Kick-off: synchronous servo motor for an 80 mm flange

Machine builders who buy our drives keep asking for a matching motor for feed axes, small spindles and handling units. We want a self-cooled synchronous servo motor of 750 W, built on our own lines at 30,000 a year. We sell in the middle of the market. Cost counts in every piece, and tooling is acceptable where that volume repays it.

Ratings
- 2.4 N m continuous at 3,000 rpm, 7.5 N m for acceleration, 6,700 rpm at most.
- Runs from our 400 V drive, in air of 40 °C, bolted to a painted metal plate of 250 x 250 x 6 mm.
- Rotor inertia at most 0.75 kg cm², since most axes reverse constantly.
- Rotor balanced to G2.5 at top speed.

Fit to the machine
- Pilot 70 h7, 3 mm high. Four M6 screws on a 90 mm circle.
- Plain shaft end, 14 mm diameter and 30 mm long, for a clamping hub.
- Body within 80 x 80 mm, except on the side where the cable enters. There, nothing may stand more than 80 mm from the shaft's axis.
- At most 145 mm behind the flange face, without the customer's cable plug.
- At most 3.2 kg, because many of these motors ride on another axis.

Shaft load
- 400 N across the middle of the shaft end, with 120 N of thrust toward the motor.
- Bearing life of 18,000 hours at 3,000 rpm under that load, without regreasing.

Position and cable
- Absolute position, 22 bits a turn and 4,096 turns, kept without a battery.
- One cable for everything. It ends in an M17 x 1 plug with four power and six signal contacts. The fitter must be able to point it forward, back or to either side by hand.

Environment and service
- IP64.
- A repair shop must be able to change the position sensor without taking out the rotor.

## Design

### What the ratings ask for

At 3,000 rpm, 2.4 N m is 2.4 × 314 = 754 W. The hard part is making that torque in an 80 mm square with little inertia, and getting the heat out without a fan. The side load acts 15 mm ahead of the flange, so the front bearing carries more than the 400 N applied.

### A long, thin rotor

The stator bore is 35.8 mm and the core 55 mm long. Rated torque then needs a shear stress in the gap of 2.4 / (2π × 0.0179² × 0.055) = 22 kPa, reasonable for a self-cooled magnet motor. A 45 mm bore with a 35 mm core would give the same torque. With the same build, its rotor would come to about 1.1 kg cm² and miss the limit.

Here the magnets give 0.24, the core 0.21, the shaft 0.12 and the end plates 0.04 kg cm². Bearing rings, coupling and encoder bring the total to about 0.65.

The stator has twelve teeth for ten poles, with one coil on each tooth. A distributed winding would need end turns of some 25 mm at each end. The bobbins here stand 6.5 mm beyond the core, so the body would grow by about 37 mm to 163 mm, over the limit.

### Filling the slots with copper

With a one-piece stator, a winding needle has to pass between neighbouring coils. A path 2.5 mm wide would take about 10 of the 30 mm² that each coil side has. I split the core instead. The twelve teeth hang together as a star, wound bobbins slide on from outside, and a one-piece yoke slides over the dovetails. The price is the 0.4 mm bridges between the teeth at the bore, which shunt some of the magnets' flux.

Each coil has 170 turns of 0.355 mm wire, which fill 75% of their room with the enamel. A phase has 4.15 ohm. At 2.1 A the copper loses 3 × 2.1² × 4.15 = 55 W cold, and about 80 W hot. I estimate 105 W in all, a casing near 110 °C and a winding near 143 °C, against its class of 155.

A casing that hot burns the skin at a touch. The encoder cover therefore carries the hot-surface sign on its rear face, clear of the connector, and the manual, still to be written, must call for a guard that lets air through wherever a hand can reach the motor.

### Magnets that stay on at 6,700 rpm

Forty NdFeB magnets lie on the ten flats of a laminated core, between low ribs. At top speed a 2.4 g magnet pulls outward with 0.0024 × 0.0157 × 702² = 19 N. Two layers of glass tape, 0.2 mm together, take the hoop load of ten magnets at about 11 MPa, of the several hundred that such banding bears. The tape leaves 0.5 mm of gap to the stator.

Brass end plates close the core without carrying flux and serve for balancing. The core is pressed on warm, 0.009 to 0.035 mm tight. I estimate that this holds 45 N m at the loose end. At the tight end the rims of its lightening holes yield slightly, once.

### One casting from winding to flange

Housing and flange are one A380 die casting. A tube with a separate front plate would be simpler to cast, but it adds a joint in the path of the heat and another one to seal. Round the stator the walls are 2.5 mm at the flats.

The housing is shrunk over the stator with 0.1 mm of interference. Heating to 110 °C takes away about 0.066 mm and the tolerances up to 0.025 mm, so about 0.01 mm remains. I estimate 25 N m of grip there, against 7.5 N m at peak. That leaves out the seats' roughness, which can take as much as the 0.01 mm, and the casting's relaxation at 110 °C. Both must be worked out before release; if the grip falls short, a pin or key must back it up.

The stator's seat is turned from the rear and the bearing seat from the front, so their alignment depends on the second clamping. Scoops 11 mm wide behind the flange make room for the M6 heads. The pilot's face has three pockets, with a blind M3 hole in each web between them.

### Bearings for 18,000 hours

The front bearing is a 6904 and the rear one a 6002, 78 mm apart. The front one carries 400 × 99.5 / 78 = 510 N. An ordinary 6904 of 6.37 kN would last (6370 / 510)³ million turns, or 10,800 hours. I therefore specify high-cleanliness steel with 7.95 kN, which gives 21,000 hours.

The front bearing locates the shaft, held between a lip and a graded shim behind a circlip. The rear one slides. Two wave washers push it forward with 150 N, more than the 120 N of thrust, so the shaft does not shift at that force. The hot casing takes about 10 N of it, and the tolerances of washers and seat depth must still be set to keep it above 120 N. Both bearings are sealed, with grease for 150 °C.

The shaft is C45. At the root of its 14 mm end the side load gives 22 MPa in bending, and peak torque 14 MPa in shear. Doubled for the notch at the 0.6 mm fillet, they combine to about 66 MPa, well below the 250 MPa or so that C45 bears in bending fatigue.

### Connecting twelve coils without loose leads

Four copper bars on edge join the coil ends: three phases and the star point. They lie in the walled grooves of a moulded carrier, with about 6 mm of creepage from bar to bar and 4 mm from a welded fork, and a moulded cover shuts them in. At 2.1 A a bar of 1.5 x 0.5 mm carries 2.8 A/mm².

Three tabs stand in a keyed shroud that passes through a window in the rear shield, so the shield comes off without cutting a wire. From the power plug, three 0.75 mm² leads run to the connector. The earth lead has its own screw in the shield. Three screened pairs take the other way round the encoder.

### Position sensing

A code disc on the motor shaft would be shorter. The aluminium casing outgrows the steel shaft by about 0.08 mm over that length, however, and the scanning gap would change with it. I buy a 22 + 12 bit encoder with its own bearings. A moulded ring with spring fingers joins it to the shaft without backlash and lets it slide. A board of our own behind it takes 24 V and uses parts rated for 125 °C.

### Processes at 30,000 a year

Housing and shield are die-cast with four slides, so their sides need no draft, and about 0.5 mm is left on the machined faces. The cover needs only a two-part die. The cores take 4.7 million sheets of each shape a year. They are stamped from varnished electrical steel and baked into stacks. Bobbins, carrier, bar cover, coupling ring and gasket are moulded, and the bars are stamped and rolled. Bearings, magnets, encoder, connector, plugs, O-rings and screws are bought.

### Assembly and repair

The wound stator is tested, dipped and ground outside, then dropped into the hot housing. Front bearing, shim and circlip go in from the front, and the balanced rotor from the rear. Shield, connector, encoder and cover follow. To change the encoder, four cover screws, the board's plug and three encoder screws come out and the rotor stays in. The new encoder takes over the board and needs its coupling hub bonded on, and the commutation angle must then be stored again.

### Check against the brief

- **Torque, speed and heat:** to be tested. I calculate 2.4 N m at 2.1 A and 7.5 N m at 7.6 A. The rated point needs 275 V, and above about 4,400 rpm the drive must weaken the field. A heat run on the 250 mm plate must confirm the 2.4 N m. The estimate leaves 12 K for hot spots; if that is too little, the core must grow longer. The winding has no temperature sensor and relies on the drive's thermal model.
- **Inertia:** met, about 0.65 kg cm².
- **Balance:** to be tested on each rotor. The limit is about 2 g mm, and one drilled hole removes 1.7 g mm.
- **Flange and shaft end:** met, with a pilot 70 h7 x 3 mm, four 6.5 mm holes on 90 mm and a plain end of 14 x 30 mm. The circlip stands 1 mm ahead of the shaft's shoulder, so a hub over 27 mm across must stop short of it.
- **Envelope:** met. The body is 80 x 80 mm and 126 mm long. The connector stands 72 mm from the axis and, turned back, reaches 131 mm behind the flange.
- **Mass:** met, 2.85 kg with an allowance for resin, leads and paint.
- **Bearing life:** met by calculation at 21,000 hours, but only with the 7.95 kN make. The supplier must confirm that rating and the grease life, which I put at about 25,000 hours.
- **Position:** 22 bits a turn and 2¹² = 4,096 turns are met by the bought encoder. Its specification doesn't yet say that it keeps them without a battery; the supplier must confirm that.
- **Cable:** met, one M17 connector that turns through 270°.
- **IP64:** to be tested. O-rings and a gasket seal the joints, but at the shaft only the bearing's own seals keep water out. If they leak, the nose must be redrawn for a shaft seal, since the 2 mm ahead of the circlip are too short for one.
- **Sensor change:** met.
- **Cost:** not costed. Piece cost and tooling at 30,000 a year are to be worked out before release.

design.py (build123d, millimetres) builds the pieces and their assembly, and ends with product, the parts list, where each made piece names the folder of its shop programs. Its other words: bodies: what moves as one, the first standing still; joins: how the copies of a body hold; joints: a tree, each at 0 in the pose drawn; holds_by: the pair that keeps a setting, or hand, or load; flexible: thin and springy; cables: drawn only; order: each copy with the way it comes from, and how far; show: about six seconds of the product at work; stands: false if it is held, hung or bolted down; mounted: what a wall, door or bench holds; in_place: wound, tied or threaded where it sits; carries: the load of its use; yearly: how many are made in a year; spec: the ratings, loads, sizes and flows of such a product; drives: what moves each axis; tools: tool points with their payload; tolerances: datums, sizes and fits that matter, by piece. Part 1 of 2:

FILE: design.py
"""Permanent-magnet synchronous servo motor: 80 mm flange, 0.75 kW, 2.4 N m, with a multiturn absolute encoder."""

from functools import cache
from math import asin, atan2, cos, degrees, hypot, radians, sin, sqrt, tan

from build123d import *


# Motor frame: Z runs out along the shaft from the flange face, X points to the connector, Y is up.

# ---- Outside of the casing
HALF = 40  # half the width across the flats
FLAT = 21.8  # half the width of a flat
FACET_ANGLE = 37.5  # of the facets beside the flats
FACET_END, RECESS_WALL, RECESS_R = 25.3, 25.7, 40.2  # the housing's corner recesses
RIB_TOP, RIB_SIDE, RIB_EDGE, RIB_FOOT = 25.8, 27.5, 38.5, 27.8  # screw ribs on top and bottom
RAMP_Z, RAMP_FACING = -48, (1, 0.25, 0.55)  # the ramp that ends each rib
SHOULDER_END, REAR_R = 28, 38.2  # screw shoulders and recess floor of shield and cover
CROWN_TOP, CROWN_SIDE, CROWN_EDGE = 15.6, 19.2, 37.5  # their top and bottom flats
BLEND, SEAM = 1, 0.3  # radius of the lengthwise edges; bevel at the joints
HOUSING_L, SHIELD_L, COVER_L = 86.5, 25.5, 14
STOCK = 0.5  # left on cast faces that are machined

# ---- Flange: pilot 70 h7, four M6 on a 90 circle
FLANGE_T, EAR_OUT, EAR_CORNER, EAR_STEP_Z, EAR_STEP = 6, 39, 35.3, -2.7, 0.25
EAR_BLEND = 1  # where the ears meet the body
PILOT_D, PILOT_H = 70, 3
MOUNT_PCD, MOUNT_D, MOUNT_SINK = 90, 6.5, 7.8
SCOOP_AT, SCOOP_R, SCOOP_Z, SCOOP_LEAD = 31.1, 5.5, -15, 7  # room for the mounting screws' heads
POCKET_IN, POCKET_OUT, POCKET_WEB, POCKET_CORNER, POCKET_DEPTH, POCKET_SLOPE = 21.7, 31, 8.6, 3.4, 6, 11
HUB_PCD = 50  # three blind M3 in the webs
CLIP_D, CLIP_T, CLIP_GROOVE, CLIP_Z = 39, 1.5, 1.6, -0.5  # groove to DIN 472, 37 x 1.5
CLIP_BACK, CLIP_EYE_R, CLIP_GAP, CLIP_TURN = 3.4, 16.4, 55, 65

SHIM_ID, SHIM_T = 26, 1.5  # DIN 988 ring behind the circlip, chosen by thickness so that it leaves no end play

# ---- Bearings: the front one locates the shaft, bonded and shut in between lip and shim; the rear one slides, and two wave washers preload both
FRONT_BORE, FRONT_OD, FRONT_W, FRONT_RING = 20, 37, 9, 25  # 6904
REAR_BORE, REAR_OD, REAR_W, REAR_RING, REAR_Z = 15, 32, 9, 20.4, -80  # 6002
SEAT_PLAY = 0.02  # round both outer rings
WAVE_ID, WAVE_OD, WAVE_T, WAVE_COUNT, WAVE_FITTED, WAVE_FREE = 26, 31.5, 0.4, 2, 2, 3.2  # heights of the nested pair: 150 N against a rated thrust of 120
LIP_D, HUB_R, HUB_END_Z, WALL_Z, ROOM_R, LEDGE_R = 33, 22.5, -13, -5.5, 36.7, 35.2  # inside of the housing's front wall

# ---- Stator: 12 teeth, 0.35 mm sheet with its varnish. All three cores are stacked to their height within half a sheet, not to a count
TEETH, SHEET, STACK, PUNCH_R = 12, 0.35, 55, 0.25
SHEETS = round(STACK / SHEET)
STACK_Z = -20  # front end of both cores
STATOR_OD, STATOR_ID, YOKE_IN, SHRINK = 75, 35.8, 32.5, 0.1  # the shrink fit alone carries the torque, also in the hot housing
TOOTH_W, SHOE_BACK, BRIDGE, BRIDGE_W = 5.4, 20.1, 0.4, 1.6  # the bridges shunt the magnets' flux, so they are as thin as the die allows
TAIL_NECK, TAIL_W, TAIL_L, TAIL_PLAY = 4, 5.1, 2, 0.04  # dovetail between tooth and yoke: a slip fit, filled with epoxy
BOBBIN_WALL, BOBBIN_END, BOBBIN_CORNER, SLOT_GAP = 0.95, 2, 1.8, 0.25
BOBBIN_HEAD, BOBBIN_HEAD_IN, BOBBIN_LEAD = 6.5, 4.8, 0.35  # outer and inner cheek beyond the core; lead-in for the yoke
BOBBIN_PLAY, YOKE_PLAY, STACK_PLAY = 0.15, 0.3, 0.6  # beside the tooth, under the yoke, and behind the core's rear end
YOKE_STOP_W, YOKE_STOP_L, YOKE_STOP_T = 8.6, 1.4, 1.2  # the bobbin's ledge, on which the yoke stops
WIRE_POST_W, WIRE_POST_NECK, WIRE_POST_H, WIRE_POST_GAP = 3, 1.6, 1.5, 0.5  # the coil's free end is wrapped round it
TURNS, WIRE, WIRE_D = 170, 0.355, 0.41  # bare, and over its enamel of grade 2
LINER_T, LINER_OVER, LINER_LAP, LINER_LAP_IN = 0.15, 4, 3.6, 2.1  # slot liner: beyond the core, and round the outer and the inner cheek

# ---- Connection ring: four copper bars on edge, shut in between carrier and cover. Its heights run rearward from the bobbins' cheeks
BAR_W, BAR_T, BAR_PLAY, BAR_OVER, BAR_BEND, BAR_STRAIGHT = 1.5, 0.5, 0.2, 1.2, 0.5, 0.6
BAR_R = {"U": 21.95, "V": 24.3, "W": 26.65, "star": 29}
FORK_W, FORK_H, FORK_SLOT, FORK_SLOT_L, FORK_TURN, STAR_FORK_TURN = 2.4, 6.2, 0.5, 1.5, -1.5, 4.5  # a coil's end is welded into each fork
TAB_X, TAB_W, TAB_H, TAB_PITCH, TAB_LEAD = 28.7, 2.8, 13.5, 5, 0.6  # tabs 2.8 x 0.5 to DIN 46244 for the power plug
CARRIER_IN, CARRIER_OUT, CARRIER_FLOOR, CARRIER_WALL, BAR_SUNK = 20.5, 32.6, 1.2, 1.05, 2.3  # the walls give 6 of creepage from bar to bar and 4 from a fork
NOTCH_R, PILLAR_R, PILLAR_T, PILLAR_W = 30.5, 31.9, 1.2, 6  # notches for the wire posts; pillars under the cover
ROOF_H, ROOF_T, SKIRT_L, SKIRT_IN, SKIRT_OUT, SKIRT_T = 7.6, 1.1, 1.2, 20.3, 33.4, 0.9  # the bar cover
POWER_PLUG_L, POWER_PLUG_W, POWER_PLUG_H, POWER_KEY, POWER_PLAY, SHROUD_H = 15, 5.5, 11.5, 1, 0.15, 6.5
POWER_ANGLE = 240  # where the power plug stands

# ---- Rotor: 10 poles
POLES, MAGNETS_A_ROW = 10, 4
CORE_FLAT, CORE_BORE, CORE_RIB = 14.2, 20, 1
CORE_HOLE, CORE_HOLE_R = 2, (CORE_FLAT + CORE_BORE / 2) / 2  # lightening holes under the poles
MAGNET_W, MAGNET_R, MAGNET_GAP, MAGNET_PLAY, MAGNET_EDGE, TAPE_T = 8.5, 17.2, 0.15, 0.05, 0.2, 0.2
PLATE_T, PLATE_GRIP = 2, 0.045  # the brass end plates are the two balancing planes; they still grip at 100 C
SHAFT_D, SHAFT_L, SHAFT_CHAMFER, SHAFT_FILLET = 14, 30, 0.8, 0.6
COLLAR_D, NECK_D, STUB_D, STUB_L, STUB_FLAT, REAR_CENTRE = 24, 19, 8, 4, 3.4, 4
BEARING_GRIP, CORE_GRIP = 0.012, 0.035  # largest interference on the diameter; the core's seat is p6, in a bore of H6
CENTRE_MOUTH, CENTRE_BORE, CENTRE_BORE_L, CENTRE_THREAD_L, CENTRE_DRILL_L = 8.1, 5.3, 4, 12.5, 17  # DIN 332 M5

# ---- Rear shield, from its joint face
EAR_T, SPOT_D = 7.5, 8
SHOULDER_Z, SHOULDER_FACING = -10.5, (2, 4, 3)  # the facet that ends each shoulder
BAND_L, BAND_STEP, FRONT_BAND_L = 3, 0.15, 3.8  # set-back bands: all round at the cover, on top and bottom at the housing
DENT_Z, DENT_L, DENT_Y, DENT_W, DENT_DEPTH = -11.2, 5.2, 20.4, 5.2, 0.4
SLIT_Z, SLIT_W, SLIT_Y, SLIT_L = -3.3, 1.6, 14.4, 12
SHIELD_SCREW, COVER_SCREW = (23.7, 35.8), (33.8, 24)
DOWEL_AT, DOWEL_D, DOWEL_L, DOWEL_DEPTH, DOWEL_GRIP, DOWEL_CLEAR = (18, 36.6), 2.5, 8, 5, 0.02, 2.7  # it only clocks the shield
CORING, CORING_D, CORING_DEPTH = (35.6, 18.4), 4.6, 18.5  # pockets that lighten the shield's shoulders
REGISTER_D, REGISTER_L, SPIGOT_L, SPIGOT_PLAY, SPIGOT_IN = 75.3, 7, 4.5, 0.04, 34.95
CORD, GROOVE_W, GROOVE_DEPTH, GROOVE_Z = 1.5, 2, 1.15, 1.2  # both O-rings
REAR_HUB_R, WEB_T, WEB_DISH, WEB_HOLE, POCKET_R = 18.5, 3, 0.9, 26, 35.6
WINDOW_Z, WINDOW_PLAY = -6.5, 0.6  # the bar cover's shroud stands through the window and lines it
POST_Z, POST_W, EARTH_R, EARTH_ANGLE = -14.5, 8, 28.5, 100
PAD_X, PAD_Z, PAD_L, PAD_W, PAD_CORNER, PORT_D, PORT_DEPTH = 42.5, -12.8, 23, 32, 3, 13, 9.5  # seat of the connector
PLUG_PITCH_L, PLUG_PITCH_W = 13, 22
GASKET_D, GASKET_T, GASKET_SEAT_D, GASKET_FITTED = 18.5, 1.5, 20, 1.2  # in a recess, so that the flange lies on metal
GASKET_BORE, GASKET_SLEEVE_L = 11, 7.8  # its sleeve lines the port

# ---- Encoder cover, from its joint face
RIM_L, DOME_D, DOME_TOP_D = 9.5, 73.5, 70
COVER_WALL, COVER_REGISTER_D, COVER_IN, COVER_HOLE_DRAFT = 2.8, 72, 33, 0.3
COVER_CORING = [((36.2, 17), 3.4), ((14.4, 36.9), 2.6)]  # place and diameter of its pockets
PRY_W, PRY_H, PRY_DEPTH = 8, 1.3, 2.5  # notch for a screwdriver, on the connector's side

# ---- Encoder, its coupling and its board
HUB_D, STUD_W, STUD_R, BOND_PLAY = 12, 3, 9.8, 0.08
RING_ID, RING_OD, RING_L, BLADE_R, BLADE_T, BLADE_L = 13, 20, 9, 12, 1.5, 3  # either way round, the blades pass the shield's web
SLOT_L, FINGER_T, SLIT_T, RING_GRIP = 6.5, 1.3, 1, 0.09  # each finger presses on its stud with about 10 N
SLOT_LEAD, SLOT_LEAD_L, SLOT_ROUND, RING_LUG_R, RING_LUG_T = 0.7, 1, 0.4, 4.8, 1
ENCODER_D, ENCODER_L, ENCODER_PILOT, ENCODER_PCD, ENCODER_EAR_T = 42, 12.5, 40, 50, 2.5
BOARD_D, BOARD_T, BOARD_PCD, BOARD_HOLE, BOARD_LIFT, BOARD_TURN = 42, 1.6, 34, 2.2, 1.5, 120
SOCKET_X, SOCKET_L, SOCKET_W, SOCKET_H, SOCKET_PITCH = 13.5, 4.1, 10.8, 4.25, 1.27
HEAD_X, HEAD_Y = -1.3, 17.2  # mouth of the socket for the encoder's flat lead
ELBOW_H, ELBOW_D, ELBOW_BEND, ELBOW_L, ELBOW_FLANGE_T, INSERT_AT = 20, 17, 10, 32, 3.5, 17  # M17 x 1 connector
SWIVEL_H, SWIVEL_PLAY, SWIVEL_BEAD, SWIVEL_BEAD_H = 7, 0.04, 17.8, 1.5
SWIVEL = (-90, 180)  # from one side, past the drive end and the other side, to straight back
POWER_D, SIGNAL_D, LANE_R = 2, 2.2, 3.8  # of the leads, and the circle that they lie on in the connector's bore
# Where each lead lies on that circle, from the top toward the drive end: the phases below, apart from the pairs
POWER_LANES = {"U": 130, "V": 180, "W": 225, "earth": 55}
SIGNAL_LANES = {"data out": 5, "data in": -40, "supply": -85}
LUG_T, LUG_L, LUG_TURN, WASHER_T = 0.8, 10, 18, 0.5
LABEL_L, LABEL_W, LABEL_T, LABEL_CORNER, LABEL_Z = 50, 32, 0.2, 2, -40
WARNING_R, WARNING_CORNER = 15, 1.5  # triangle on the encoder cover's rear face

# ---- Metric threads: pitch, and the clearance hole
PITCH = {2: 0.4, 3: 0.5, 4: 0.7, 5: 0.8}
CLEAR = {3: 3.4, 4: 4.5}
# Tapped holes: thread, its depth, depth of the drill's full diameter
HUB_TAP, SHIELD_TAP, COVER_TAP, POST_TAP, PAD_TAP = (3, 5, 6), (4, 10.5, 12.5), (4, 9, 11), (3, 6.5, 7.5), (3, 5.7, 6.7)
DRILL_POINT = 140

SHIELD_Z = -HOUSING_L
COVER_Z = SHIELD_Z - SHIELD_L
STACK_END_Z = STACK_Z - STACK
FRONT_Z = CLIP_Z - SHIM_T
LIP_Z, CLIP_GROOVE_Z = FRONT_Z - FRONT_W, CLIP_Z + CLIP_T - CLIP_GROOVE
FRONT_SEAT, REAR_SEAT = FRONT_OD + SEAT_PLAY, REAR_OD + SEAT_PLAY
SHROUD_L, SHROUD_W = (size + 2 * (POWER_PLAY + ROOF_T) for size in (POWER_PLUG_L, POWER_PLUG_W))
LANES = POWER_LANES | SIGNAL_LANES
STUB_Z = REAR_Z - REAR_W - 1
SEAT_TOP = REAR_Z - SHIELD_Z
SEAT_FLOOR = SEAT_TOP - REAR_W - WAVE_FITTED
BOBBIN_IN, BOBBIN_OUT = SHOE_BACK + BOBBIN_PLAY, YOKE_IN - YOKE_PLAY
UP, DOWN = (Align.CENTER, Align.CENTER, Align.MIN), (Align.CENTER, Align.CENTER, Align.MAX)


def polar(r, angle):
    return r * cos(radians(angle)), r * sin(radians(angle))


def corners(x, y):
    return [(x, y), (-x, y), (-x, -y), (x, -y)]


def facet(y):
    """The point of a flat's facet at that height."""
    return HALF - (y - FLAT) * tan(radians(FACET_ANGLE)), y


def four_ways(points):
    """A quarter outline, anticlockwise, mirrored about both axes."""
    half = [*points, *[(-x, y) for x, y in reversed(points)]]
    return [*half, *[(-x, -y) for x, y in half]]


def section(points, rounds=()):
    """Half section (r, z) of a round feature; rounds: (number of the corner, radius)."""
    with BuildSketch(Plane.XZ) as half:
        Polygon(*points, align=None)
        for k, radius in rounds:
            fillet(half.vertices().sort_by_distance((*points[k], 0))[0], radius)
    return half.sketch


def drilled(d, depth):
    """Half section of a blind hole below z = 0, with the drill's point."""
    return [(d / 2, -depth), (0, -depth - d / 2 / tan(radians(DRILL_POINT / 2)))]


@cache
def tapped_hole(thread, depth, drill_depth):
    """A blind tapped hole below z = 0."""
    core = thread - PITCH[thread]
    with BuildPart() as hole:
        revolve(section([(0, 0), (thread / 2, 0), (thread / 2, -depth), (core / 2, -depth), *drilled(core, drill_depth)]))
    return hole.part


@cache
def dowel_hole(d):
    with BuildPart() as hole:
        revolve(section([(0, 0), (d / 2, 0), *drilled(d, DOWEL_DEPTH)]))
    return hole.part


def casing_outline(side, top, floor_r, blend=BLEND):
    """Outline of the casing: a side flat and a top flat, each down to the round floor of the corner recess between them."""
    with BuildSketch() as outline:
        Circle(floor_r)
        Rectangle(2 * HALF - 6, 2 * HALF - 6, mode=Mode.INTERSECT)
        Polygon(*four_ways(side), align=None)
        Polygon(*four_ways(top), align=None)
        fillet(outline.vertices(), blend)
    return outline.sketch


HUB_HOLES = [polar(HUB_PCD / 2, a) for a in (0, 120, 240)]
HOUSING_SIDE = [(HALF, FLAT), facet(FACET_END), (30, RECESS_WALL)]
HOUSING_TOP = [(y, x) for x, y in reversed(HOUSING_SIDE)]
RIB_TOP_LINE = [(RIB_FOOT, 27), (RIB_SIDE, RIB_EDGE), (RIB_TOP, HALF)]
SHOULDER_SIDE = [(HALF, FLAT), facet(SHOULDER_END), (24, SHOULDER_END + 0.7)]
CROWN_LINE = [(CROWN_SIDE + 0.2, 31), (CROWN_SIDE, CROWN_EDGE), (CROWN_TOP, HALF)]


def flange_outline(step=0):
    root = FLAT - BLEND * tan(radians(FACET_ANGLE / 2))
    ear = [(HALF, root), (EAR_OUT - step / 2, EAR_CORNER - step), (EAR_CORNER - step, EAR_OUT - step / 2), (root, HALF)]
    with BuildSketch() as outline:
        Polygon(*four_ways(ear), align=None)
        fillet([v for v in outline.vertices() if min(abs(v.X), abs(v.Y)) > EAR_CORNER - 1], 1.5)
    return outline.sketch


def spigot_section(bore, inner):
    """What is turned off round a spigot that stands on z = 0: lead-in, and the groove of its O-ring."""
    r = (bore - SPIGOT_PLAY) / 2
    return section([(r, 0), (r, GROOVE_Z), (r - GROOVE_DEPTH, GROOVE_Z), (r - GROOVE_DEPTH, GROOVE_Z + GROOVE_W), (r, GROOVE_Z + GROOVE_W), (r, SPIGOT_L - 0.4),
                    (r - 0.4, SPIGOT_L), (inner - 1, SPIGOT_L), (inner - 1, SPIGOT_L + 1), (2 * HALF, SPIGOT_L + 1), (2 * HALF, 0)])


def cast_spigot(d, length):
    """A spigot on z = 0 as cast: with stock, draft and a round root."""
    r = d / 2 + STOCK
    with BuildPart() as spigot:
        revolve(section([(0, 0), (r + 0.8, 0), (r + 0.8, STOCK), (r + 0.1, STOCK), (r - 0.1, length + STOCK), (0, length + STOCK)], [(3, 0.6)]))
    return spigot.part


def core_pin(d, depth):
    """The tapered room that a pin of the die leaves below z = 0."""
    with BuildPart() as pin:
        revolve(section([(0, 1), (d / 2, 1), (d / 2, 0), (d / 2 - 0.07 * sqrt(depth) - 0.1, -depth), (0, -depth)], [(3, 0.6)]))
    return pin.part


# ---------------------------------------------------------------- castings
@cache
def housing_casting():
    """The housing as it leaves the die. Four slides form its sides, so that they need no taper."""
    ear_back = [(0, -FLANGE_T - 0.9), (60, -FLANGE_T + 0.3)]
    with BuildPart() as ribs:
        with BuildSketch(Plane.XY.offset(-HOUSING_L)) as rib_section:
            Polygon(*four_ways([(RIB_FOOT + 1.5, 24), (RIB_FOOT, 30), *RIB_TOP_LINE[1:]]), align=None)
            fillet([v for v in rib_section.vertices() if abs(v.Y) > 29], BLEND)
        extrude(amount=HOUSING_L + RAMP_Z + 16)
        for sx, sy in corners(1, 1):
            split(bisect_by=Plane((sx * RIB_TOP, sy * HALF, RAMP_Z), z_dir=(sx * RAMP_FACING[0], sy * RAMP_FACING[1], RAMP_FACING[2])), keep=Keep.BOTTOM)
    with BuildPart() as flange:
        extrude(Plane.XY.offset(EAR_STEP_Z) * flange_outline(), -FLANGE_T - 1 - EAR_STEP_Z)
        extrude(Plane.XY.offset(EAR_STEP_Z) * flange_outline(EAR_STEP), STOCK - EAR_STEP_Z)
        revolve(section([*ear_back, (60, -10), (0, -10)]), mode=Mode.SUBTRACT)
    with BuildPart() as pocket:
        with BuildSketch(Plane.XY.offset(PILOT_H)) as mouth:
            Circle(POCKET_OUT)
            Circle(POCKET_IN, mode=Mode.SUBTRACT)
            split(bisect_by=Plane((0, POCKET_WEB / 2, 0), z_dir=(0, 1, 0)))
            split(bisect_by=Plane((*polar(POCKET_WEB / 2, 30), 0), z_dir=(*polar(1, 30), 0)))
            fillet(mouth.vertices(), POCKET_CORNER)
        extrude(amount=-POCKET_DEPTH, taper=POCKET_SLOPE)
        fillet(pocket.edges().group_by(Axis.Z)[0], 2)
        extrude(mouth.sketch, 1)
    with BuildPart() as casting:
        # body, with its blend into the ears, the scoops behind the flange and the screw ribs
        revolve(section([*ear_back, (60, 1 - FLANGE_T), (0, 1 - FLANGE_T)]))
        extrude(Plane.XY.offset(1 - FLANGE_T) * casing_outline(HOUSING_SIDE, HOUSING_TOP, RECESS_R), FLANGE_T - 1 - HOUSING_L)
        fillet([e for e in casting.faces().filter_by(GeomType.CONE).edges() if max(abs(e.center().X), abs(e.center().Y)) < HALF + 1], EAR_BLEND)
        extrude(flange_outline(), -HOUSING_L - 1, mode=Mode.INTERSECT)
        with Locations((0, 0, SCOOP_Z)), PolarLocations(hypot(SCOOP_AT, SCOOP_AT), 4, 45):
            Cylinder(SCOOP_R, -SCOOP_Z, align=UP, mode=Mode.SUBTRACT)
            Cone(SCOOP_R - 1.9, SCOOP_R, SCOOP_LEAD, align=DOWN, mode=Mode.SUBTRACT)
        add(ribs.part)
        chamfer(casting.edges().group_by(Axis.Z)[0], SEAM)
        extrude(casting.faces().sort_by(Axis.Z)[0], STOCK)
        # flange, pilot and its three pockets
        add(flange.part)
        add(cast_spigot(PILOT_D, PILOT_H))
        with PolarLocations(0, 3):
            add(pocket.part, mode=Mode.SUBTRACT)
        # the room inside, round the bearing hub
        seat, stator = FRONT_OD / 2, STATOR_OD / 2
        revolve(section([(0, 5), (seat - 0.3, 5), (seat - 0.8, LIP_Z + STOCK), (LIP_D / 2 - 0.1, LIP_Z + STOCK), (LIP_D / 2, HUB_END_Z), (HUB_R, HUB_END_Z), (HUB_R + 0.5, WALL_Z),
                         (ROOM_R - 0.2, WALL_Z), (ROOM_R, STACK_Z), (stator - 0.15, -HOUSING_L - 1), (0, -HOUSING_L - 1)], [(2, 0.6), (5, 1.5), (6, 1.5), (7, 0.8)]), mode=Mode.SUBTRACT)
        # four ledges under the scoops, on which the stator stops
        with BuildSketch(Plane.XY.offset(WALL_Z + 1)):
            with PolarLocations(LEDGE_R + 0.9, 4, 45):
                Rectangle(3, 15)
        extrude(amount=STACK_Z - STOCK - WALL_Z - 1, taper=1.5)
        # six ribs from the hub to the wall
        with BuildSketch(Plane.XY.offset(WALL_Z + 1)):
            with PolarLocations(29.4, 6, 30):
                Rectangle(16.8, 3)
        extrude(amount=-5.5, taper=3)
        with Locations(*[(x, y, PILOT_H + STOCK) for x, y in HUB_HOLES]):
            add(core_pin(3 - PITCH[3], 5.5), mode=Mode.SUBTRACT)
    return casting.part


@cache
def make_housing():
    seat, stator, register = FRONT_SEAT / 2, STATOR_OD / 2, REGISTER_D / 2
    with BuildPart() as housing:
        add(housing_casting())
        # flange face and pilot
        revolve(section([(0, PILOT_H), (PILOT_D / 2 - 0.6, PILOT_H), (PILOT_D / 2, PILOT_H - 0.6), (PILOT_D / 2, 0), (60, 0), (60, 6), (0, 6)], [(3, 0.4)]), mode=Mode.SUBTRACT)
        # bearing seat, with the circlip's groove
        revolve(section([(0, PILOT_H), (seat + 0.6, PILOT_H), (seat, PILOT_H - 0.6), (seat, CLIP_GROOVE_Z + CLIP_GROOVE), (CLIP_D / 2, CLIP_GROOVE_Z + CLIP_GROOVE), (CLIP_D / 2, CLIP_GROOVE_Z),
                         (seat, CLIP_GROOVE_Z), (seat, LIP_Z), (0, LIP_Z)]), mode=Mode.SUBTRACT)
        # stator seat, register and rear face
        revolve(section([(0, STACK_Z), (stator, STACK_Z), (stator, -HOUSING_L + REGISTER_L + 1), (register, -HOUSING_L + REGISTER_L), (register, -HOUSING_L + 1), (register + 0.4, -HOUSING_L),
                         (60, -HOUSING_L), (60, -HOUSING_L - 2), (0, -HOUSING_L - 2)]), mode=Mode.SUBTRACT)
        with PolarLocations(MOUNT_PCD / 2, 4, 45):
            CounterSinkHole(MOUNT_D / 2, MOUNT_SINK / 2, FLANGE_T + 1, 90)
        with Locations(*[(x, y, PILOT_H) for x, y in HUB_HOLES]):
            add(tapped_hole(*HUB_TAP), mode=Mode.SUBTRACT)
        with Locations(*[Location((x, y, -HOUSING_L), (180, 0, 0)) for x, y in corners(*SHIELD_SCREW)]):
            add(tapped_hole(*SHIELD_TAP), mode=Mode.SUBTRACT)
        with Locations(Location((*DOWEL_AT, -HOUSING_L), (180, 0, 0))):
            add(dowel_hole(DOWEL_D - DOWEL_GRIP), mode=Mode.SUBTRACT)
    return housing.part


POSTS = [polar(ENCODER_PCD / 2, a) for a in (60, 180, 300)]
CONNECTOR_SCREWS = corners(PLUG_PITCH_L / 2, PLUG_PITCH_W / 2)
EARTH_AT = polar(EARTH_R, EARTH_ANGLE)
PAD = Plane((PAD_X, 0, PAD_Z), x_dir=(0, 0, 1), z_dir=(1, 0, 0))


@cache
def shield_casting():
    """The rear shield as it leaves the die, with four slides like the housing."""
    ears, rear = casing_outline(HOUSING_SIDE, RIB_TOP_LINE, RECESS_R), casing_outline(SHOULDER_SIDE, CROWN_LINE, REAR_R)
    band_z = BAND_L - SHIELD_L
    with BuildPart() as shoulders:
        extrude(Plane.XY.offset(band_z) * rear, -band_z - 2)
        x, y = facet(SHOULDER_END)
        for sx, sy in corners(1, 1):
            split(bisect_by=Plane((sx * x, sy * y, SHOULDER_Z), z_dir=(sx * SHOULDER_FACING[0], sy * SHOULDER_FACING[1], SHOULDER_FACING[2])), keep=Keep.BOTTOM)
    with BuildPart() as ear_plate:
        extrude(Plane.XY.offset(-SEAM) * ears, -EAR_T - 1)
        revolve(section([(0, -EAR_T - 1.15), (60, -EAR_T + 0.25), (60, -12), (0, -12)]), mode=Mode.SUBTRACT)
    with BuildPart() as casting:
        extrude(Plane.XY.offset(-SEAM) * casing_outline(HOUSING_SIDE, CROWN_LINE, REAR_R), band_z + SEAM)
        add(shoulders.part)
        add(ear_plate.part)
        extrude(Plane.XY.offset(-SEAM) * ears, SEAM + STOCK, taper=35)
        extrude(Plane.XY.offset(band_z) * offset(rear, -BAND_STEP, mode=Mode.PRIVATE), -BAND_L)
        chamfer(casting.edges().group_by(Axis.Z)[0], SEAM)
        extrude(casting.faces().sort_by(Axis.Z)[0], STOCK)
        add(cast_spigot(REGISTER_D, SPIGOT_L))
        # seat of the connector
        with BuildSketch(PAD.offset(HALF - PAD_X - 1)):
            RectangleRounded(PAD_L + 0.4, PAD_W + 0.4, PAD_CORNER)
        extrude(amount=PAD_X - HALF + 1 + STOCK, taper=2)
        # recesses and grooves in the side opposite the connector
        with BuildSketch(Plane((-HALF, 0, 0), x_dir=(0, 0, 1), z_dir=(-1, 0, 0))):
            with Locations((DENT_Z, DENT_Y), (DENT_Z, -DENT_Y)):
                RectangleRounded(DENT_L, DENT_W, 0.6)
            with Locations((SLIT_Z, SLIT_Y), (SLIT_Z, -SLIT_Y)):
                RectangleRounded(SLIT_W, SLIT_L, 0.6)
        extrude(amount=-DENT_DEPTH, taper=25, mode=Mode.SUBTRACT)
        with Locations((0, HALF, 0), (0, -HALF, 0)):
            Box(2 * HALF, 2 * BAND_STEP, FRONT_BAND_L, align=DOWN, mode=Mode.SUBTRACT)
        # winding room, bearing hub, dished web and encoder pocket
        seat, back = REAR_OD / 2, SEAT_FLOOR - WEB_T
        revolve(section([(0, SEAT_TOP + STOCK), (0, SEAT_FLOOR), (REAR_HUB_R + 0.5, SEAT_FLOOR), (REAR_HUB_R, SEAT_TOP + STOCK)]))
        revolve(section([(REAR_HUB_R, SEAT_TOP + STOCK), (REAR_HUB_R + 0.6, SEAT_FLOOR), (SPIGOT_IN - 0.55, SEAT_FLOOR - WEB_DISH), (SPIGOT_IN + 0.1, SEAT_TOP + STOCK)], [(1, 1.5), (2, 1.2)]), mode=Mode.SUBTRACT)
        revolve(section([(0, SEAT_TOP + 1), (seat - 0.25, SEAT_TOP + 1), (seat - 0.8, SEAT_FLOOR + STOCK), (WEB_HOLE / 2 - 0.2, SEAT_FLOOR + STOCK), (WEB_HOLE / 2, back), (REAR_HUB_R, back),
                         (POCKET_R - 0.7, back - WEB_DISH), (POCKET_R, -SHIELD_L - 1), (0, -SHIELD_L - 1)], [(2, 0.6), (6, 1.2)]), mode=Mode.SUBTRACT)
        with Locations(*[Location((x, y, -SHIELD_L - STOCK), (180, 0, 0)) for x, y in corners(*CORING)]):
            add(core_pin(CORING_D, CORING_DEPTH), mode=Mode.SUBTRACT)
        # three posts for the encoder and one for the earth lug
        with BuildSketch(Plane.XY.offset(back + 1)):
            with PolarLocations(ENCODER_PCD / 2 - 1, 3, 60):
                RectangleRounded(POST_W + 2.5, POST_W, 3)
            with Locations(EARTH_AT):
                Circle(POST_W / 2)
        extrude(amount=POST_Z - STOCK - back - 1, taper=3)
        # window for the power plug's shroud, and the cored start of the port behind the connector
        with BuildSketch(Plane.XY.offset(WINDOW_Z)):
            with PolarLocations(TAB_X, 1, POWER_ANGLE):
                RectangleRounded(SHROUD_W + 2 * WINDOW_PLAY, SHROUD_L + 2 * WINDOW_PLAY, 2 + WINDOW_PLAY)
        extrude(amount=4, both=True, taper=-3, mode=Mode.SUBTRACT)
        with Locations(PAD.offset(STOCK)):
            add(core_pin(PORT_D - 1, 5.5), mode=Mode.SUBTRACT)
            with Locations(*CONNECTOR_SCREWS):
                add(core_pin(3 - PITCH[3], 5.5), mode=Mode.SUBTRACT)
    return casting.part


@cache
def make_rear_shield():
    seat, register = REAR_SEAT / 2, COVER_REGISTER_D / 2
    with BuildPart() as port:
        revolve(section([(0, 0), (GASKET_SEAT_D / 2, 0), (GASKET_SEAT_D / 2, -GASKET_FITTED), (PORT_D / 2 + 0.4, -GASKET_FITTED), (PORT_D / 2, -GASKET_FITTED - 0.4), *drilled(PORT_D, PORT_DEPTH)]))
    with BuildPart() as shield:
        add(shield_casting())
        revolve(spigot_section(REGISTER_D, SPIGOT_IN), mode=Mode.SUBTRACT)
        # bearing seat
        revolve(section([(0, SEAT_FLOOR), (seat, SEAT_FLOOR), (seat, SEAT_TOP - 0.5), (seat + 0.5, SEAT_TOP), (25, SEAT_TOP), (25, SEAT_TOP + 2), (0, SEAT_TOP + 2)]), mode=Mode.SUBTRACT)
        # the encoder's seat, the cover's register and the rear face
        revolve(section([(0, POST_Z + 2), (ENCODER_PILOT / 2, POST_Z + 2), (ENCODER_PILOT / 2, POST_Z + 0.3), (ENCODER_PILOT / 2 + 0.3, POST_Z), (34, POST_Z), (34, SPIGOT_L + 0.5 - SHIELD_L),
                         (register, SPIGOT_L + 0.5 - SHIELD_L), (register, 1 - SHIELD_L), (register + 0.4, -SHIELD_L), (60, -SHIELD_L), (60, -SHIELD_L - 2), (0, -SHIELD_L - 2)]), mode=Mode.SUBTRACT)
        with Locations(*[Location((x, y, -EAR_T), (180, 0, 0)) for x, y in corners(*SHIELD_SCREW)]):
            Hole(CLEAR[4] / 2, EAR_T + 1)
            Cylinder(SPOT_D / 2, 1, align=UP, mode=Mode.SUBTRACT)
        with Locations(DOWEL_AT):
            add(dowel_hole(DOWEL_CLEAR), mode=Mode.SUBTRACT)
        with Locations(*[Location((x, y, -SHIELD_L), (180, 0, 0)) for x, y in corners(*COVER_SCREW)]):
            add(tapped_hole(*COVER_TAP), mode=Mode.SUBTRACT)
        with Locations(*[Location((x, y, POST_Z), (180, 0, 0)) for x, y in (*POSTS, EARTH_AT)]):
            add(tapped_hole(*POST_TAP), mode=Mode.SUBTRACT)
        with Locations(PAD):
            Box(2 * PAD_L, 2 * PAD_W, 2, align=UP, mode=Mode.SUBTRACT)
            add(port.part, mode=Mode.SUBTRACT)
            with Locations(*CONNECTOR_SCREWS):
                add(tapped_hole(*PAD_TAP), mode=Mode.SUBTRACT)
    return shield.part


@cache
def pry_notch():
    with BuildPart() as notch:
        with BuildSketch(Plane.XY.offset(STOCK)):
            with Locations((HALF, 0)):
                RectangleRounded(2 * PRY_DEPTH, PRY_W, 1)
        extrude(amount=-STOCK - PRY_H, taper=7)
    return notch.part


@cache
def cover_casting():
    """The encoder cover as it leaves a plain two-part die."""
    outline = casing_outline(SHOULDER_SIDE, CROWN_LINE, REAR_R)
    with BuildPart() as casting:
        extrude(outline, -RIM_L, taper=1.5)
        chamfer(casting.edges().group_by(Axis.Z)[0], SEAM)
        extrude(casting.faces().sort_by(Axis.Z)[-1], STOCK)
        revolve(section([(0, 1 - RIM_L), (REAR_R - 0.7, 1 - RIM_L), (REAR_R - 0.7, -RIM_L), (DOME_D / 2, -RIM_L), (DOME_TOP_D / 2, -COVER_L), (0, -COVER_L)], [(3, 0.6), (4, 1.5)]))
        add(cast_spigot(COVER_REGISTER_D, SPIGOT_L))
        revolve(section([(0, SPIGOT_L + 1), (COVER_IN + 0.3, SPIGOT_L + 1), (COVER_IN - 0.5, COVER_WALL - COVER_L), (0, COVER_WALL - COVER_L)], [(2, 1.5)]), mode=Mode.SUBTRACT)
        with Locations(*[(x, y, STOCK) for x, y in corners(*COVER_SCREW)]):
            Cone(CLEAR[4] / 2, CLEAR[4] / 2 + COVER_HOLE_DRAFT, RIM_L + STOCK, align=DOWN, mode=Mode.SUBTRACT)
        for place, d in COVER_CORING:
            with Locations(*[(x, y, STOCK) for x, y in corners(*place)]):
                add(core_pin(d, RIM_L - 2.5), mode=Mode.SUBTRACT)
        add(pry_notch(), mode=Mode.SUBTRACT)
    return casting.part


@cache
def make_encoder_cover():
    with BuildPart() as cover:
        add(cover_casting())
        revolve(spigot_section(COVER_REGISTER_D, COVER_IN), mode=Mode.SUBTRACT)
    return cover.part


# ---------------------------------------------------------------- rotor
COLLAR_Z = STACK_Z + PLATE_T
NECK_Z = STACK_END_Z - PLATE_T - 0.5
JOURNAL, CORE_SEAT, REAR_JOURNAL, STUB = FRONT_BORE + BEARING_GRIP, CORE_BORE + CORE_GRIP, REAR_BORE + BEARING_GRIP, STUB_D - BOND_PLAY
CENTRE_CONE_L = (CENTRE_MOUTH - CENTRE_BORE) / 2 / tan(radians(30))


def stub_flat(z):
    """What is cut off a stub that begins at z: the flat clocks its coupling hub."""
    return Pos(0, STUB_FLAT - BOND_PLAY / 2, z) * Box(STUB_D, STUB_D, STUB_L, align=(Align.CENTER, Align.MIN, Align.MIN), mode=Mode.PRIVATE)


@cache
def make_shaft():
    end_z = STUB_Z - STUB_L
    outside = [(SHAFT_D / 2 - SHAFT_CHAMFER, SHAFT_L), (SHAFT_D / 2, SHAFT_L - SHAFT_CHAMFER), (SHAFT_D / 2, 0), (JOURNAL / 2 - 0.3, 0), (JOURNAL / 2, -0.8),
               (JOURNAL / 2, LIP_Z), (COLLAR_D / 2, LIP_Z), (COLLAR_D / 2, COLLAR_Z), (CORE_SEAT / 2, COLLAR_Z), (CORE_SEAT / 2, NECK_Z), (NECK_D / 2, NECK_Z - 1), (NECK_D / 2, REAR_Z),
               (REAR_JOURNAL / 2, REAR_Z), (REAR_JOURNAL / 2, STUB_Z + 0.8), (REAR_JOURNAL / 2 - 0.3, STUB_Z), (STUB / 2, STUB_Z), (STUB / 2, end_z + 0.5), (STUB / 2 - 0.3, end_z)]
    rear_centre = [(REAR_CENTRE / 2, end_z), (0, end_z + REAR_CENTRE / 2 / tan(radians(30)))]
    front_centre = [(r, SHAFT_L + z) for r, z in [*reversed(drilled(5 - PITCH[5], CENTRE_DRILL_L)), (2.5 - PITCH[5] / 2, -CENTRE_THREAD_L), (2.5, -CENTRE_THREAD_L), (2.5, -CENTRE_BORE_L),
                                                  (CENTRE_BORE / 2, -CENTRE_BORE_L), (CENTRE_BORE / 2, -CENTRE_CONE_L), (CENTRE_MOUTH / 2, 0)]]
    with BuildPart() as shaft:
        revolve(section(outside + rear_centre + front_centre, [(2, SHAFT_FILLET)]))
        add(stub_flat(end_z), mode=Mode.SUBTRACT)
    return shaft.part


@cache
def make_circlip():
    with BuildPart() as clip:
        with BuildSketch() as ring:
            Circle(CLIP_D / 2)
            with Locations((0.9, 0)):
                Circle(CLIP_D / 2 - CLIP_BACK + 0.9, mode=Mode.SUBTRACT)
            Polygon((0, 0), polar(30, -CLIP_GAP / 2), polar(30, CLIP_GAP / 2), align=None, mode=Mode.SUBTRACT)
            with Locations(polar(CLIP_EYE_R, CLIP_GAP / 2), polar(CLIP_EYE_R, -CLIP_GAP / 2)):
                Circle(2.7)
                Circle(1.25, mode=Mode.SUBTRACT)
        extrude(amount=CLIP_T)
    return clip.part


@cache
def plain_ring(inside, outside, length):
    with BuildPart() as ring:
        Cylinder(outside / 2, length, align=UP)
        Hole(inside / 2)
    return ring.part


@cache
def make_screw(d, length, head_d, head_h, key):
    """A socket screw: the head stands on z = 0."""
    crown = [(head_d / 2, head_h * 0.9), (head_d / 2 - head_h * 0.1, head_h)]
    with BuildPart() as screw:
        revolve(section([(0, -length), (d * 0.38, -length), (d / 2, d * 0.12 - length), (d / 2, 0), (head_d / 2, 0), *crown, (0, head_h)]))
        with BuildSketch(Plane.XY.offset(head_h)):
            RegularPolygon(key / 2, 6, major_radius=False)
        extrude(amount=-head_h * 0.55, mode=Mode.SUBTRACT)
    return screw.part


def turned(point, angle):
    c, s = polar(1, angle)
    return point[0] * c - point[1] * s, point[0] * s + point[1] * c


def all_round(points, count):
    """A half sector about +X, given outward to its border, mirrored and repeated."""
    sector = [*[(x, -y) for x, y in reversed(points)], *points]
    return [turned(p, k * 360 / count) for k in range(count) for p in sector]


def lamination(outline, outside=None, holes=()):
    """One sheet of a core. With an outside diameter the outline is its opening. holes: (d, place)."""
    with BuildSketch() as punched:
        Polygon(*outline, align=None)
        fillet(punched.vertices(), PUNCH_R)
    with BuildPart() as sheet:
        with BuildSketch():
            if outside:
                Circle(outside / 2)
            add(punched.sketch, mode=Mode.SUBTRACT if outside else Mode.ADD)
            for d, place in holes:
                with Locations(place):
                    Circle(d / 2, mode=Mode.SUBTRACT)
        extrude(amount=SHEET)
    return sheet.part


CORE_OUTLINE = all_round([(CORE_FLAT, MAGNET_W / 2 + MAGNET_PLAY), (CORE_FLAT + CORE_RIB, MAGNET_W / 2 + MAGNET_PLAY)], POLES)
CORE_HOLES = [(CORE_BORE, (0, 0)), *[(CORE_HOLE, polar(CORE_HOLE_R, k * 360 / POLES)) for k in range(POLES)]]
MAGNET_PITCH = STACK / MAGNETS_A_ROW
MAGNET_L = MAGNET_PITCH - MAGNET_GAP


@cache
def make_rotor_lamination():
    """Ten flats for the magnets, with a rib between each two."""
    return lamination(CORE_OUTLINE, holes=CORE_HOLES)


@cache
def make_end_plate():
    """The finished rotor is balanced by drilling into its open face: a hole of 3.5 x 1.5 takes off 1.7 g mm, and there is room for seven on one side."""
    return plain_ring(CORE_SEAT - PLATE_GRIP, 2 * MAGNET_R, PLATE_T)


@cache
def make_magnet():
    with BuildPart() as magnet:
        with BuildSketch():
            Circle(MAGNET_R)
            with Locations((CORE_FLAT, 0)):
                Rectangle(MAGNET_R, MAGNET_W, align=(Align.MIN, Align.CENTER), mode=Mode.INTERSECT)
        extrude(amount=MAGNET_L)
        chamfer(magnet.edges().filter_by(Axis.Z).group_by(Axis.X)[0], MAGNET_EDGE)
    return magnet.part


@cache
def make_coupling_hub():
    with BuildPart() as hub:
        with BuildSketch() as plan:
            Circle(HUB_D / 2)
            Rectangle(2 * STUD_R, STUD_W)
            fillet(plan.vertices(), 0.4)
        extrude(amount=STUB_L)
        with BuildSketch():
            Circle(STUB_D / 2)
            with Locations((0, STUB_FLAT)):
                Rectangle(STUB_D, STUB_D, align=(Align.CENTER, Align.MIN), mode=Mode.SUBTRACT)
        extrude(amount=STUB_L, mode=Mode.SUBTRACT)
    return hub.part


@cache
def ring_blank():
    lean = RING_L / 2 * tan(radians(1))
    with BuildPart() as blank:
        revolve(section([(RING_ID / 2, 0), (RING_ID / 2 + lean, RING_L / 2), (RING_OD / 2 - lean, RING_L / 2), (RING_OD / 2, 0), (RING_OD / 2 - lean, -RING_L / 2), (RING_ID / 2 + lean, -RING_L / 2)]))
    return blank.part


@cache
def ring_slots(side):
    """The slot across the front (1) or the rear (-1) face, and on each side of it the slit that frees a finger."""
    half, top = (STUD_W - RING_GRIP) / 2, RING_L / 2
    floor, slit, lean = top - SLOT_L, half + FINGER_T, SLOT_L * tan(radians(0.6))
    with BuildPart() as slots:
        with BuildSketch(Plane.YZ if side > 0 else Plane(origin=(0, 0, 0), x_dir=(1, 0, 0), z_dir=(0, 1, 0))) as cut:
            Polygon((0, floor), (half - lean / 2, floor), (half, top - STUB_L), (half, top - SLOT_LEAD_L), (half + SLOT_LEAD, top), (0, top), align=None)
            Polygon((slit + lean, floor), (slit + lean + SLIT_T, floor), (slit + 2 * lean + SLIT_T, top), (slit, top), align=None)
            mirror(about=Plane.YZ)
            fillet(cut.vertices().group_by(Axis.Y)[0], SLOT_ROUND)
        extrude(amount=RING_OD, both=True)
    return slots.part


@cache
def make_coupling_ring():
    """Spring fingers in each face, the pairs a quarter turn apart, hold the studs without backlash and let them slide.
    Four lugs between the hubs keep the ring in place; four blades stir the air round the encoder."""
    with BuildPart() as ring:
        add(ring_blank())
        add([ring_slots(1), ring_slots(-1)], mode=Mode.SUBTRACT)
        with BuildSketch():
            with PolarLocations(BLADE_R - 2, 4, 45):
                Rectangle(4, BLADE_T)
        extrude(amount=-BLADE_L, taper=1)
        with BuildSketch():
            with PolarLocations(RING_LUG_R + 1.5, 4, 45):
                Rectangle(3, BLADE_T)
        extrude(amount=RING_LUG_T / 2, both=True)
    return ring.part


# ---------------------------------------------------------------- stator
SLOT_ANGLE = 180 / TEETH
TOOTH_ANGLES = [SLOT_ANGLE * (2 * k + 1) for k in range(TEETH)]
BRIDGE_R = STATOR_ID / 2 + BRIDGE
SHOE_TIP = turned((BRIDGE_R, -BRIDGE_W / 2), SLOT_ANGLE)
TOOTH_OUTLINE = all_round([(YOKE_IN + TAIL_L, TAIL_W / 2), (YOKE_IN, TAIL_NECK / 2), (YOKE_IN, TOOTH_W / 2), (SHOE_BACK, TOOTH_W / 2), turned((BRIDGE_R + 0.6, -BRIDGE_W / 2), SLOT_ANGLE), SHOE_TIP], TEETH)
YOKE_FACE, TAIL_SIDE_PLAY = YOKE_IN + TAIL_PLAY, TAIL_PLAY * 1.3
YOKE_OUTLINE = all_round([(YOKE_FACE + TAIL_L, TAIL_W / 2 + TAIL_SIDE_PLAY), (YOKE_FACE, TAIL_NECK / 2 + TAIL_SIDE_PLAY), (YOKE_FACE, YOKE_IN * tan(radians(SLOT_ANGLE)) - 0.6)], TEETH)


@cache
def make_tooth_lamination():
    """Twelve teeth that hang together by thin bridges at the bore, each with a dovetail."""
    return lamination(TOOTH_OUTLINE, holes=[(STATOR_ID, (0, 0))])


@cache
def make_yoke_lamination():
    return lamination(YOKE_OUTLINE, outside=STATOR_OD + SHRINK)


TUBE_W, TUBE_L = TOOTH_W + 2 * (BOBBIN_PLAY + BOBBIN_WALL), STACK + 2 * BOBBIN_END
COIL_IN, COIL_OUT = BOBBIN_IN + BOBBIN_WALL, BOBBIN_OUT - BOBBIN_WALL


def sector_half(x):
    """Half the width that a tooth's winding may take at that radius."""
    return x * tan(radians(SLOT_ANGLE)) - SLOT_GAP


@cache
def bobbin_window():
    """The tooth's front end lies on the window's wall; all the play is at the rear."""
    with BuildPart() as window:
        with BuildSketch(Plane.YZ.offset(BOBBIN_IN)):
            with Locations((0, -STACK_PLAY / 2)):
                Rectangle(TOOTH_W + 2 * BOBBIN_PLAY, STACK + STACK_PLAY)
        extrude(amount=BOBBIN_OUT + YOKE_STOP_L - BOBBIN_IN, taper=-0.6)
    return window.part

@cache
def make_bobbin():
    """It lies along X on its tooth. Its outer cheek has the yoke's stop in front, and at the rear a lead-in and the wire post, which also clocks the bar carrier."""
    inner, outer = STACK / 2 + BOBBIN_HEAD_IN, STACK / 2 + BOBBIN_HEAD
    with BuildPart() as bobbin:
        for x, end, corner in ((BOBBIN_IN, inner, 1), (COIL_OUT, outer, 2)):
            with BuildSketch(Plane.XZ):
                with Locations((x + BOBBIN_WALL / 2, 0)):
                    Rectangle(BOBBIN_WALL, 2 * end)
            extrude(amount=sector_half(x), both=True, taper=0.52)
            fillet([e for e in bobbin.edges().filter_by(Axis.X) if abs(e.center().Y) > 1 and e.center().X > x], corner)
        extrude(section([(BOBBIN_OUT - BOBBIN_LEAD, -outer), (BOBBIN_OUT, -outer), (BOBBIN_OUT, 2 * BOBBIN_LEAD - outer)]), TUBE_W, both=True, mode=Mode.SUBTRACT)
        with BuildSketch(Plane.YZ.offset(BOBBIN_IN + BOBBIN_WALL / 2)):
            RectangleRounded(TUBE_W, TUBE_L, BOBBIN_CORNER)
        extrude(amount=COIL_OUT - BOBBIN_IN)
        with BuildSketch(Plane.XZ):
            with Locations((BOBBIN_OUT + YOKE_STOP_L, STACK / 2)):
                Rectangle(YOKE_STOP_L + BOBBIN_WALL / 2, YOKE_STOP_T, align=(Align.MAX, Align.MIN))
        extrude(amount=YOKE_STOP_W / 2, both=True, taper=0.52)
        add(bobbin_window(), mode=Mode.SUBTRACT)
        with BuildSketch(Plane.YZ.offset(COIL_OUT + 0.05)):
            with Locations((0, -outer)):
                Rectangle(WIRE_POST_NECK, 2 * WIRE_POST_H)
            with Locations((0, -outer - WIRE_POST_GAP)):
                RectangleRounded(WIRE_POST_W, WIRE_POST_H - WIRE_POST_GAP, 0.3, align=(Align.CENTER, Align.MAX))
        extrude(amount=BOBBIN_WALL - 0.1)
    return bobbin.part


@cache
def make_coil():
    """Its turns are drawn as the room that they lie in, 56% of it copper and 75% with the enamel"""
    with BuildPart() as coil:
        for x in (COIL_IN, COIL_OUT):
            build = sector_half(x) - TUBE_W / 2
            with BuildSketch(Plane.YZ.offset(x)):
                RectangleRounded(TUBE_W + 2 * build, TUBE_L + 2 * build, BOBBIN_CORNER + build)
        loft(ruled=True)
        with BuildSketch(Plane.YZ):
            RectangleRounded(TUBE_W, TUBE_L, BOBBIN_CORNER)
        extrude(amount=YOKE_IN, mode=Mode.SUBTRACT)
    return coil.part


# The slot liner's face on the bobbin: inner flap, open side of the coil, outer flap
LINER_LINE = [(BOBBIN_IN, sector_half(BOBBIN_IN) - LINER_LAP_IN), (BOBBIN_IN, sector_half(BOBBIN_IN)), (BOBBIN_OUT, sector_half(BOBBIN_OUT)), (BOBBIN_OUT, sector_half(BOBBIN_OUT) - LINER_LAP)]
LINER_L = STACK + 2 * LINER_OVER


@cache
def make_slot_liner():
    """It shuts one side of a coil and laps round both cheeks: the way from wire to iron is 3.1 at the tooth's shoe and 4.4 at the yoke, and twice as long to the next coil."""
    with BuildPart() as liner:
        with BuildSketch():
            with BuildLine():
                FilletPolyline(*LINER_LINE, radius=LINER_T)
                offset(amount=LINER_T, side=Side.LEFT)
            make_face()
        extrude(amount=LINER_L / 2, both=True)
    return liner.part


# ---------------------------------------------------------------- connection ring, with the power plug on +X
# Each pair of neighbouring coils is wound from one wire, and runs from its phase's bar to the star bar; opposite pairs lie in parallel.
# Seen from the rotor, the current goes round the teeth in the senses - - + + - - + + - - + +.
# The sequence U, V, W turns the shaft clockwise, seen on the drive end, to IEC 60034-8.
COIL_BAR = ["star", "V", "star", "U", "star", "W"] * 2
FORK_ANGLES = [a + (STAR_FORK_TURN if bar == "star" else FORK_TURN) for a, bar in zip(TOOTH_ANGLES, COIL_BAR)]
FORKS = {bar: [a for a, b in zip(FORK_ANGLES, COIL_BAR) if b == bar] for bar in BAR_R}
TAB_Y = {"U": TAB_PITCH, "V": 0, "W": -TAB_PITCH}
LEG_END, LEG_BEND = TAB_X + TAB_W / 2, BAR_BEND + BAR_T / 2


def bar_span(bar):
    """First and last angle of a bar's arc. A phase bar runs on to the plug, where a leg turns outward."""
    r = BAR_R[bar]
    over = degrees((FORK_W / 2 + BAR_OVER) / r)
    if bar == "star":
        return FORKS[bar][0] - over, FORKS[bar][-1] + over
    return FORKS[bar][0] - over, 360 + degrees(asin((TAB_Y[bar] - LEG_BEND) / hypot(r + LEG_BEND, BAR_STRAIGHT)) - atan2(BAR_STRAIGHT, r + LEG_BEND))


def leg_centre(bar):
    """The centre of the bend between a phase bar's arc and its leg."""
    return turned((BAR_R[bar] + LEG_BEND, BAR_STRAIGHT), bar_span(bar)[1])


def bar_plan(bar, width, over=0):
    """A band of that width along a bar, longer at both ends by over."""
    r, (first, last), more = BAR_R[bar], bar_span(bar), degrees(over / BAR_R[bar])
    with BuildSketch() as plan:
        sweep = last - first + more * (2 if bar == "star" else 1)
        with BuildLine():
            ends = [CenterArc((0, 0), r + side * width / 2, first - more, sweep) for side in (-1, 1)]
            Line(ends[0] @ 0, ends[1] @ 0)
            Line(ends[0] @ 1, ends[1] @ 1)
        make_face()
        if bar != "star":
            x, y = leg_centre(bar)
            with Locations(Location(polar(r, last), last)):
                Rectangle(width, BAR_STRAIGHT, align=(Align.CENTER, Align.MIN))
            with BuildSketch(mode=Mode.PRIVATE) as bend:
                with Locations((x, y)):
                    Circle(LEG_BEND + width / 2)
                    if width / 2 < LEG_BEND:
                        Circle(LEG_BEND - width / 2, mode=Mode.SUBTRACT)
                    Polygon((0, 0), (0, 9), (-9, 9), polar(-9, last), align=None, mode=Mode.INTERSECT)
            add(bend.sketch)
            with Locations((x, TAB_Y[bar])):
                Rectangle(LEG_END + over - x, width, align=(Align.MIN, Align.CENTER))
    return plan.sketch


@cache
def make_bar(bar):
    """It stands on z = 0 and rises rearward: a fork for each coil end, and on a phase bar the tab."""
    with BuildPart() as strip:
        extrude(bar_plan(bar, BAR_T), FORK_H, dir=(0, 0, -1))
        forks = [Location(polar(BAR_R[bar], angle), angle) for angle in FORKS[bar]]
        with BuildSketch(Plane.XY.offset(-BAR_W)):
            Circle(CARRIER_OUT)
            with Locations(*forks):
                Rectangle(2 * BAR_T, FORK_W, mode=Mode.SUBTRACT)
        extrude(amount=-FORK_H, mode=Mode.SUBTRACT)
        with BuildSketch(Plane.XY.offset(-FORK_H)):
            with Locations(*forks):
                Rectangle(2 * BAR_T, FORK_SLOT)
        extrude(amount=FORK_SLOT_L, mode=Mode.SUBTRACT)
        if bar != "star":
            with BuildSketch(Plane.XZ.offset(-TAB_Y[bar])) as tab:
                with Locations((TAB_X, 0)):
                    Rectangle(TAB_W, TAB_H, align=(Align.CENTER, Align.MAX))
                chamfer(tab.vertices().group_by(Axis.Y)[0], TAB_LEAD)
            extrude(amount=BAR_T / 2, both=True)
    return strip.part


def make_u_bar():
    return make_bar("U")


def make_v_bar():
    return make_bar("V")


def make_w_bar():
    return make_bar("W")


def make_star_bar():
    return make_bar("star")


def bar_bed(bar, wall, lean):
    """A bar's groove with that much wall round it, drafted."""
    with BuildPart() as bed:
        extrude(bar_plan(bar, BAR_T + BAR_PLAY + 2 * wall, BAR_PLAY + wall), BAR_W + BAR_SUNK, dir=(0, 0, -1))
        draft(bed.faces() - bed.faces().filter_by(Plane.XY), Plane.XY, lean)
    return bed.part


@cache
def make_bar_carrier():
    """A walled groove for each bar, which ends where the bar does; a foot on the bobbins' inner cheeks; open notches for the wire posts and the coil ends; pillars for the cover."""
    with BuildPart() as carrier:
        with BuildSketch():
            Circle(CARRIER_OUT)
            Circle(CARRIER_IN, mode=Mode.SUBTRACT)
            with PolarLocations(NOTCH_R + 2, TEETH, SLOT_ANGLE):
                RectangleRounded(4, WIRE_POST_W + 0.3, 0.6, mode=Mode.SUBTRACT)
        extrude(amount=-CARRIER_FLOOR)
        foot = BOBBIN_HEAD - BOBBIN_HEAD_IN
        revolve(section([(CARRIER_IN, 0), (CARRIER_IN + CARRIER_WALL + 0.1, 0), (CARRIER_IN + CARRIER_WALL, foot), (CARRIER_IN, foot)]))
        with Locations((0, 0, -CARRIER_FLOOR)):
            add([bar_bed(bar, CARRIER_WALL, -0.6) for bar in BAR_R])
            add([bar_bed(bar, 0, 0.6) for bar in BAR_R], mode=Mode.SUBTRACT)
        with BuildSketch(Plane.XY.offset(-CARRIER_FLOOR)):
            with PolarLocations(PILLAR_R, 6, 2 * SLOT_ANGLE):
                Rectangle(PILLAR_T, PILLAR_W)
        extrude(amount=CARRIER_FLOOR - ROOF_H, taper=1)
    return carrier.part


def plug_outline(play=0):
    """The power plug from behind, with the groove that keys it."""
    with BuildSketch() as outline:
        with Locations((TAB_X, 0)):
            RectangleRounded(POWER_PLUG_W + 2 * play, POWER_PLUG_L + 2 * play, 0.85 + play)
        with Locations((TAB_X + POWER_PLUG_W / 2, TAB_PITCH / 2)):
            Rectangle(2 * (POWER_KEY - play), POWER_KEY + 2 * (POWER_PLAY - play), mode=Mode.SUBTRACT)
    return outline.sketch


@cache
def make_bar_cover():
    """A trough that shuts bars, forks and wire posts off from the shield. The tabs stand through its roof into a keyed shroud."""
    top, lean_in, lean_out = -ROOF_H - ROOF_T, 0.15, 0.5
    with BuildPart() as cover:
        revolve(section([(SKIRT_IN - SKIRT_T, SKIRT_L), (SKIRT_IN, SKIRT_L), (SKIRT_IN + lean_in, -ROOF_H), (SKIRT_OUT - lean_out, -ROOF_H), (SKIRT_OUT, SKIRT_L), (SKIRT_OUT + SKIRT_T, SKIRT_L),
                         (SKIRT_OUT + SKIRT_T - lean_out, top), (SKIRT_IN - SKIRT_T + lean_in, top)], [(2, 0.3), (3, 0.3), (6, 1.2), (7, 1.2)]))
        with BuildSketch(Plane.XY.offset(-ROOF_H - 0.1)):
            with Locations((TAB_X, 0)):
                RectangleRounded(SHROUD_W, SHROUD_L, 2)
        extrude(amount=0.1 - ROOF_T - SHROUD_H, taper=0.6)
        extrude(Plane.XY.offset(top) * plug_outline(POWER_PLAY), -SHROUD_H, taper=-0.6, mode=Mode.SUBTRACT)
        with Locations(*[(TAB_X, y, -ROOF_H) for y in TAB_Y.values()]):
            Box(TAB_W + 0.4, BAR_T + 0.4, ROOF_T, align=DOWN, mode=Mode.SUBTRACT)
    return cover.part


# ---------------------------------------------------------------- flat pieces
BOARD_SCREWS = [polar(BOARD_PCD / 2, a) for a in (60, 180, 300)]


@cache
def make_gasket():
    """Its rim seals under the connector. Its sleeve keeps the leads off the port's edges, and lets them twist when the elbow is turned."""
    bore, port = GASKET_BORE / 2, PORT_D / 2
    with BuildPart() as gasket:
        revolve(section([(bore, GASKET_T), (GASKET_D / 2, GASKET_T), (GASKET_D / 2, 0), (port, 0), (port - 0.15, -GASKET_SLEEVE_L), (bore - 0.1, -GASKET_SLEEVE_L)], [(0, 0.5), (3, 0.5), (5, 0.5)]))
    return gasket.part


@cache
def make_rating_label():
    with BuildPart() as label:
        with BuildSketch():
            RectangleRounded(LABEL_L, LABEL_W, LABEL_CORNER)
        extrude(amount=LABEL_T)
    return label.part


@cache
def make_warning_label():
    """The hot-surface sign, ISO 7010 W017, printed in black on yellow."""
    with BuildPart() as sign:
        with BuildSketch() as triangle:
            Polygon(*[polar(WARNING_R, a) for a in (90, 210, 330)], align=None)
            fillet(triangle.vertices(), WARNING_CORNER)
        extrude(amount=LABEL_T)
    return sign.part


@cache
def make_encoder_board():
    with BuildPart() as board:
        Cylinder(BOARD_D / 2, BOARD_T, align=UP)
        with Locations(*BOARD_SCREWS):
            Hole(BOARD_HOLE / 2)
    return board.part


# ---------------------------------------------------------------- bought pieces
def ball_row(ring, outside, width, play=0):
    """The room that a bearing's balls sweep."""
    ball = (outside - ring) * 0.21
    with BuildPart() as row:
        with Locations((0, 0, width / 2)):
            Torus(ring / 2 + ball * 0.7, ball + play)
    return row.part
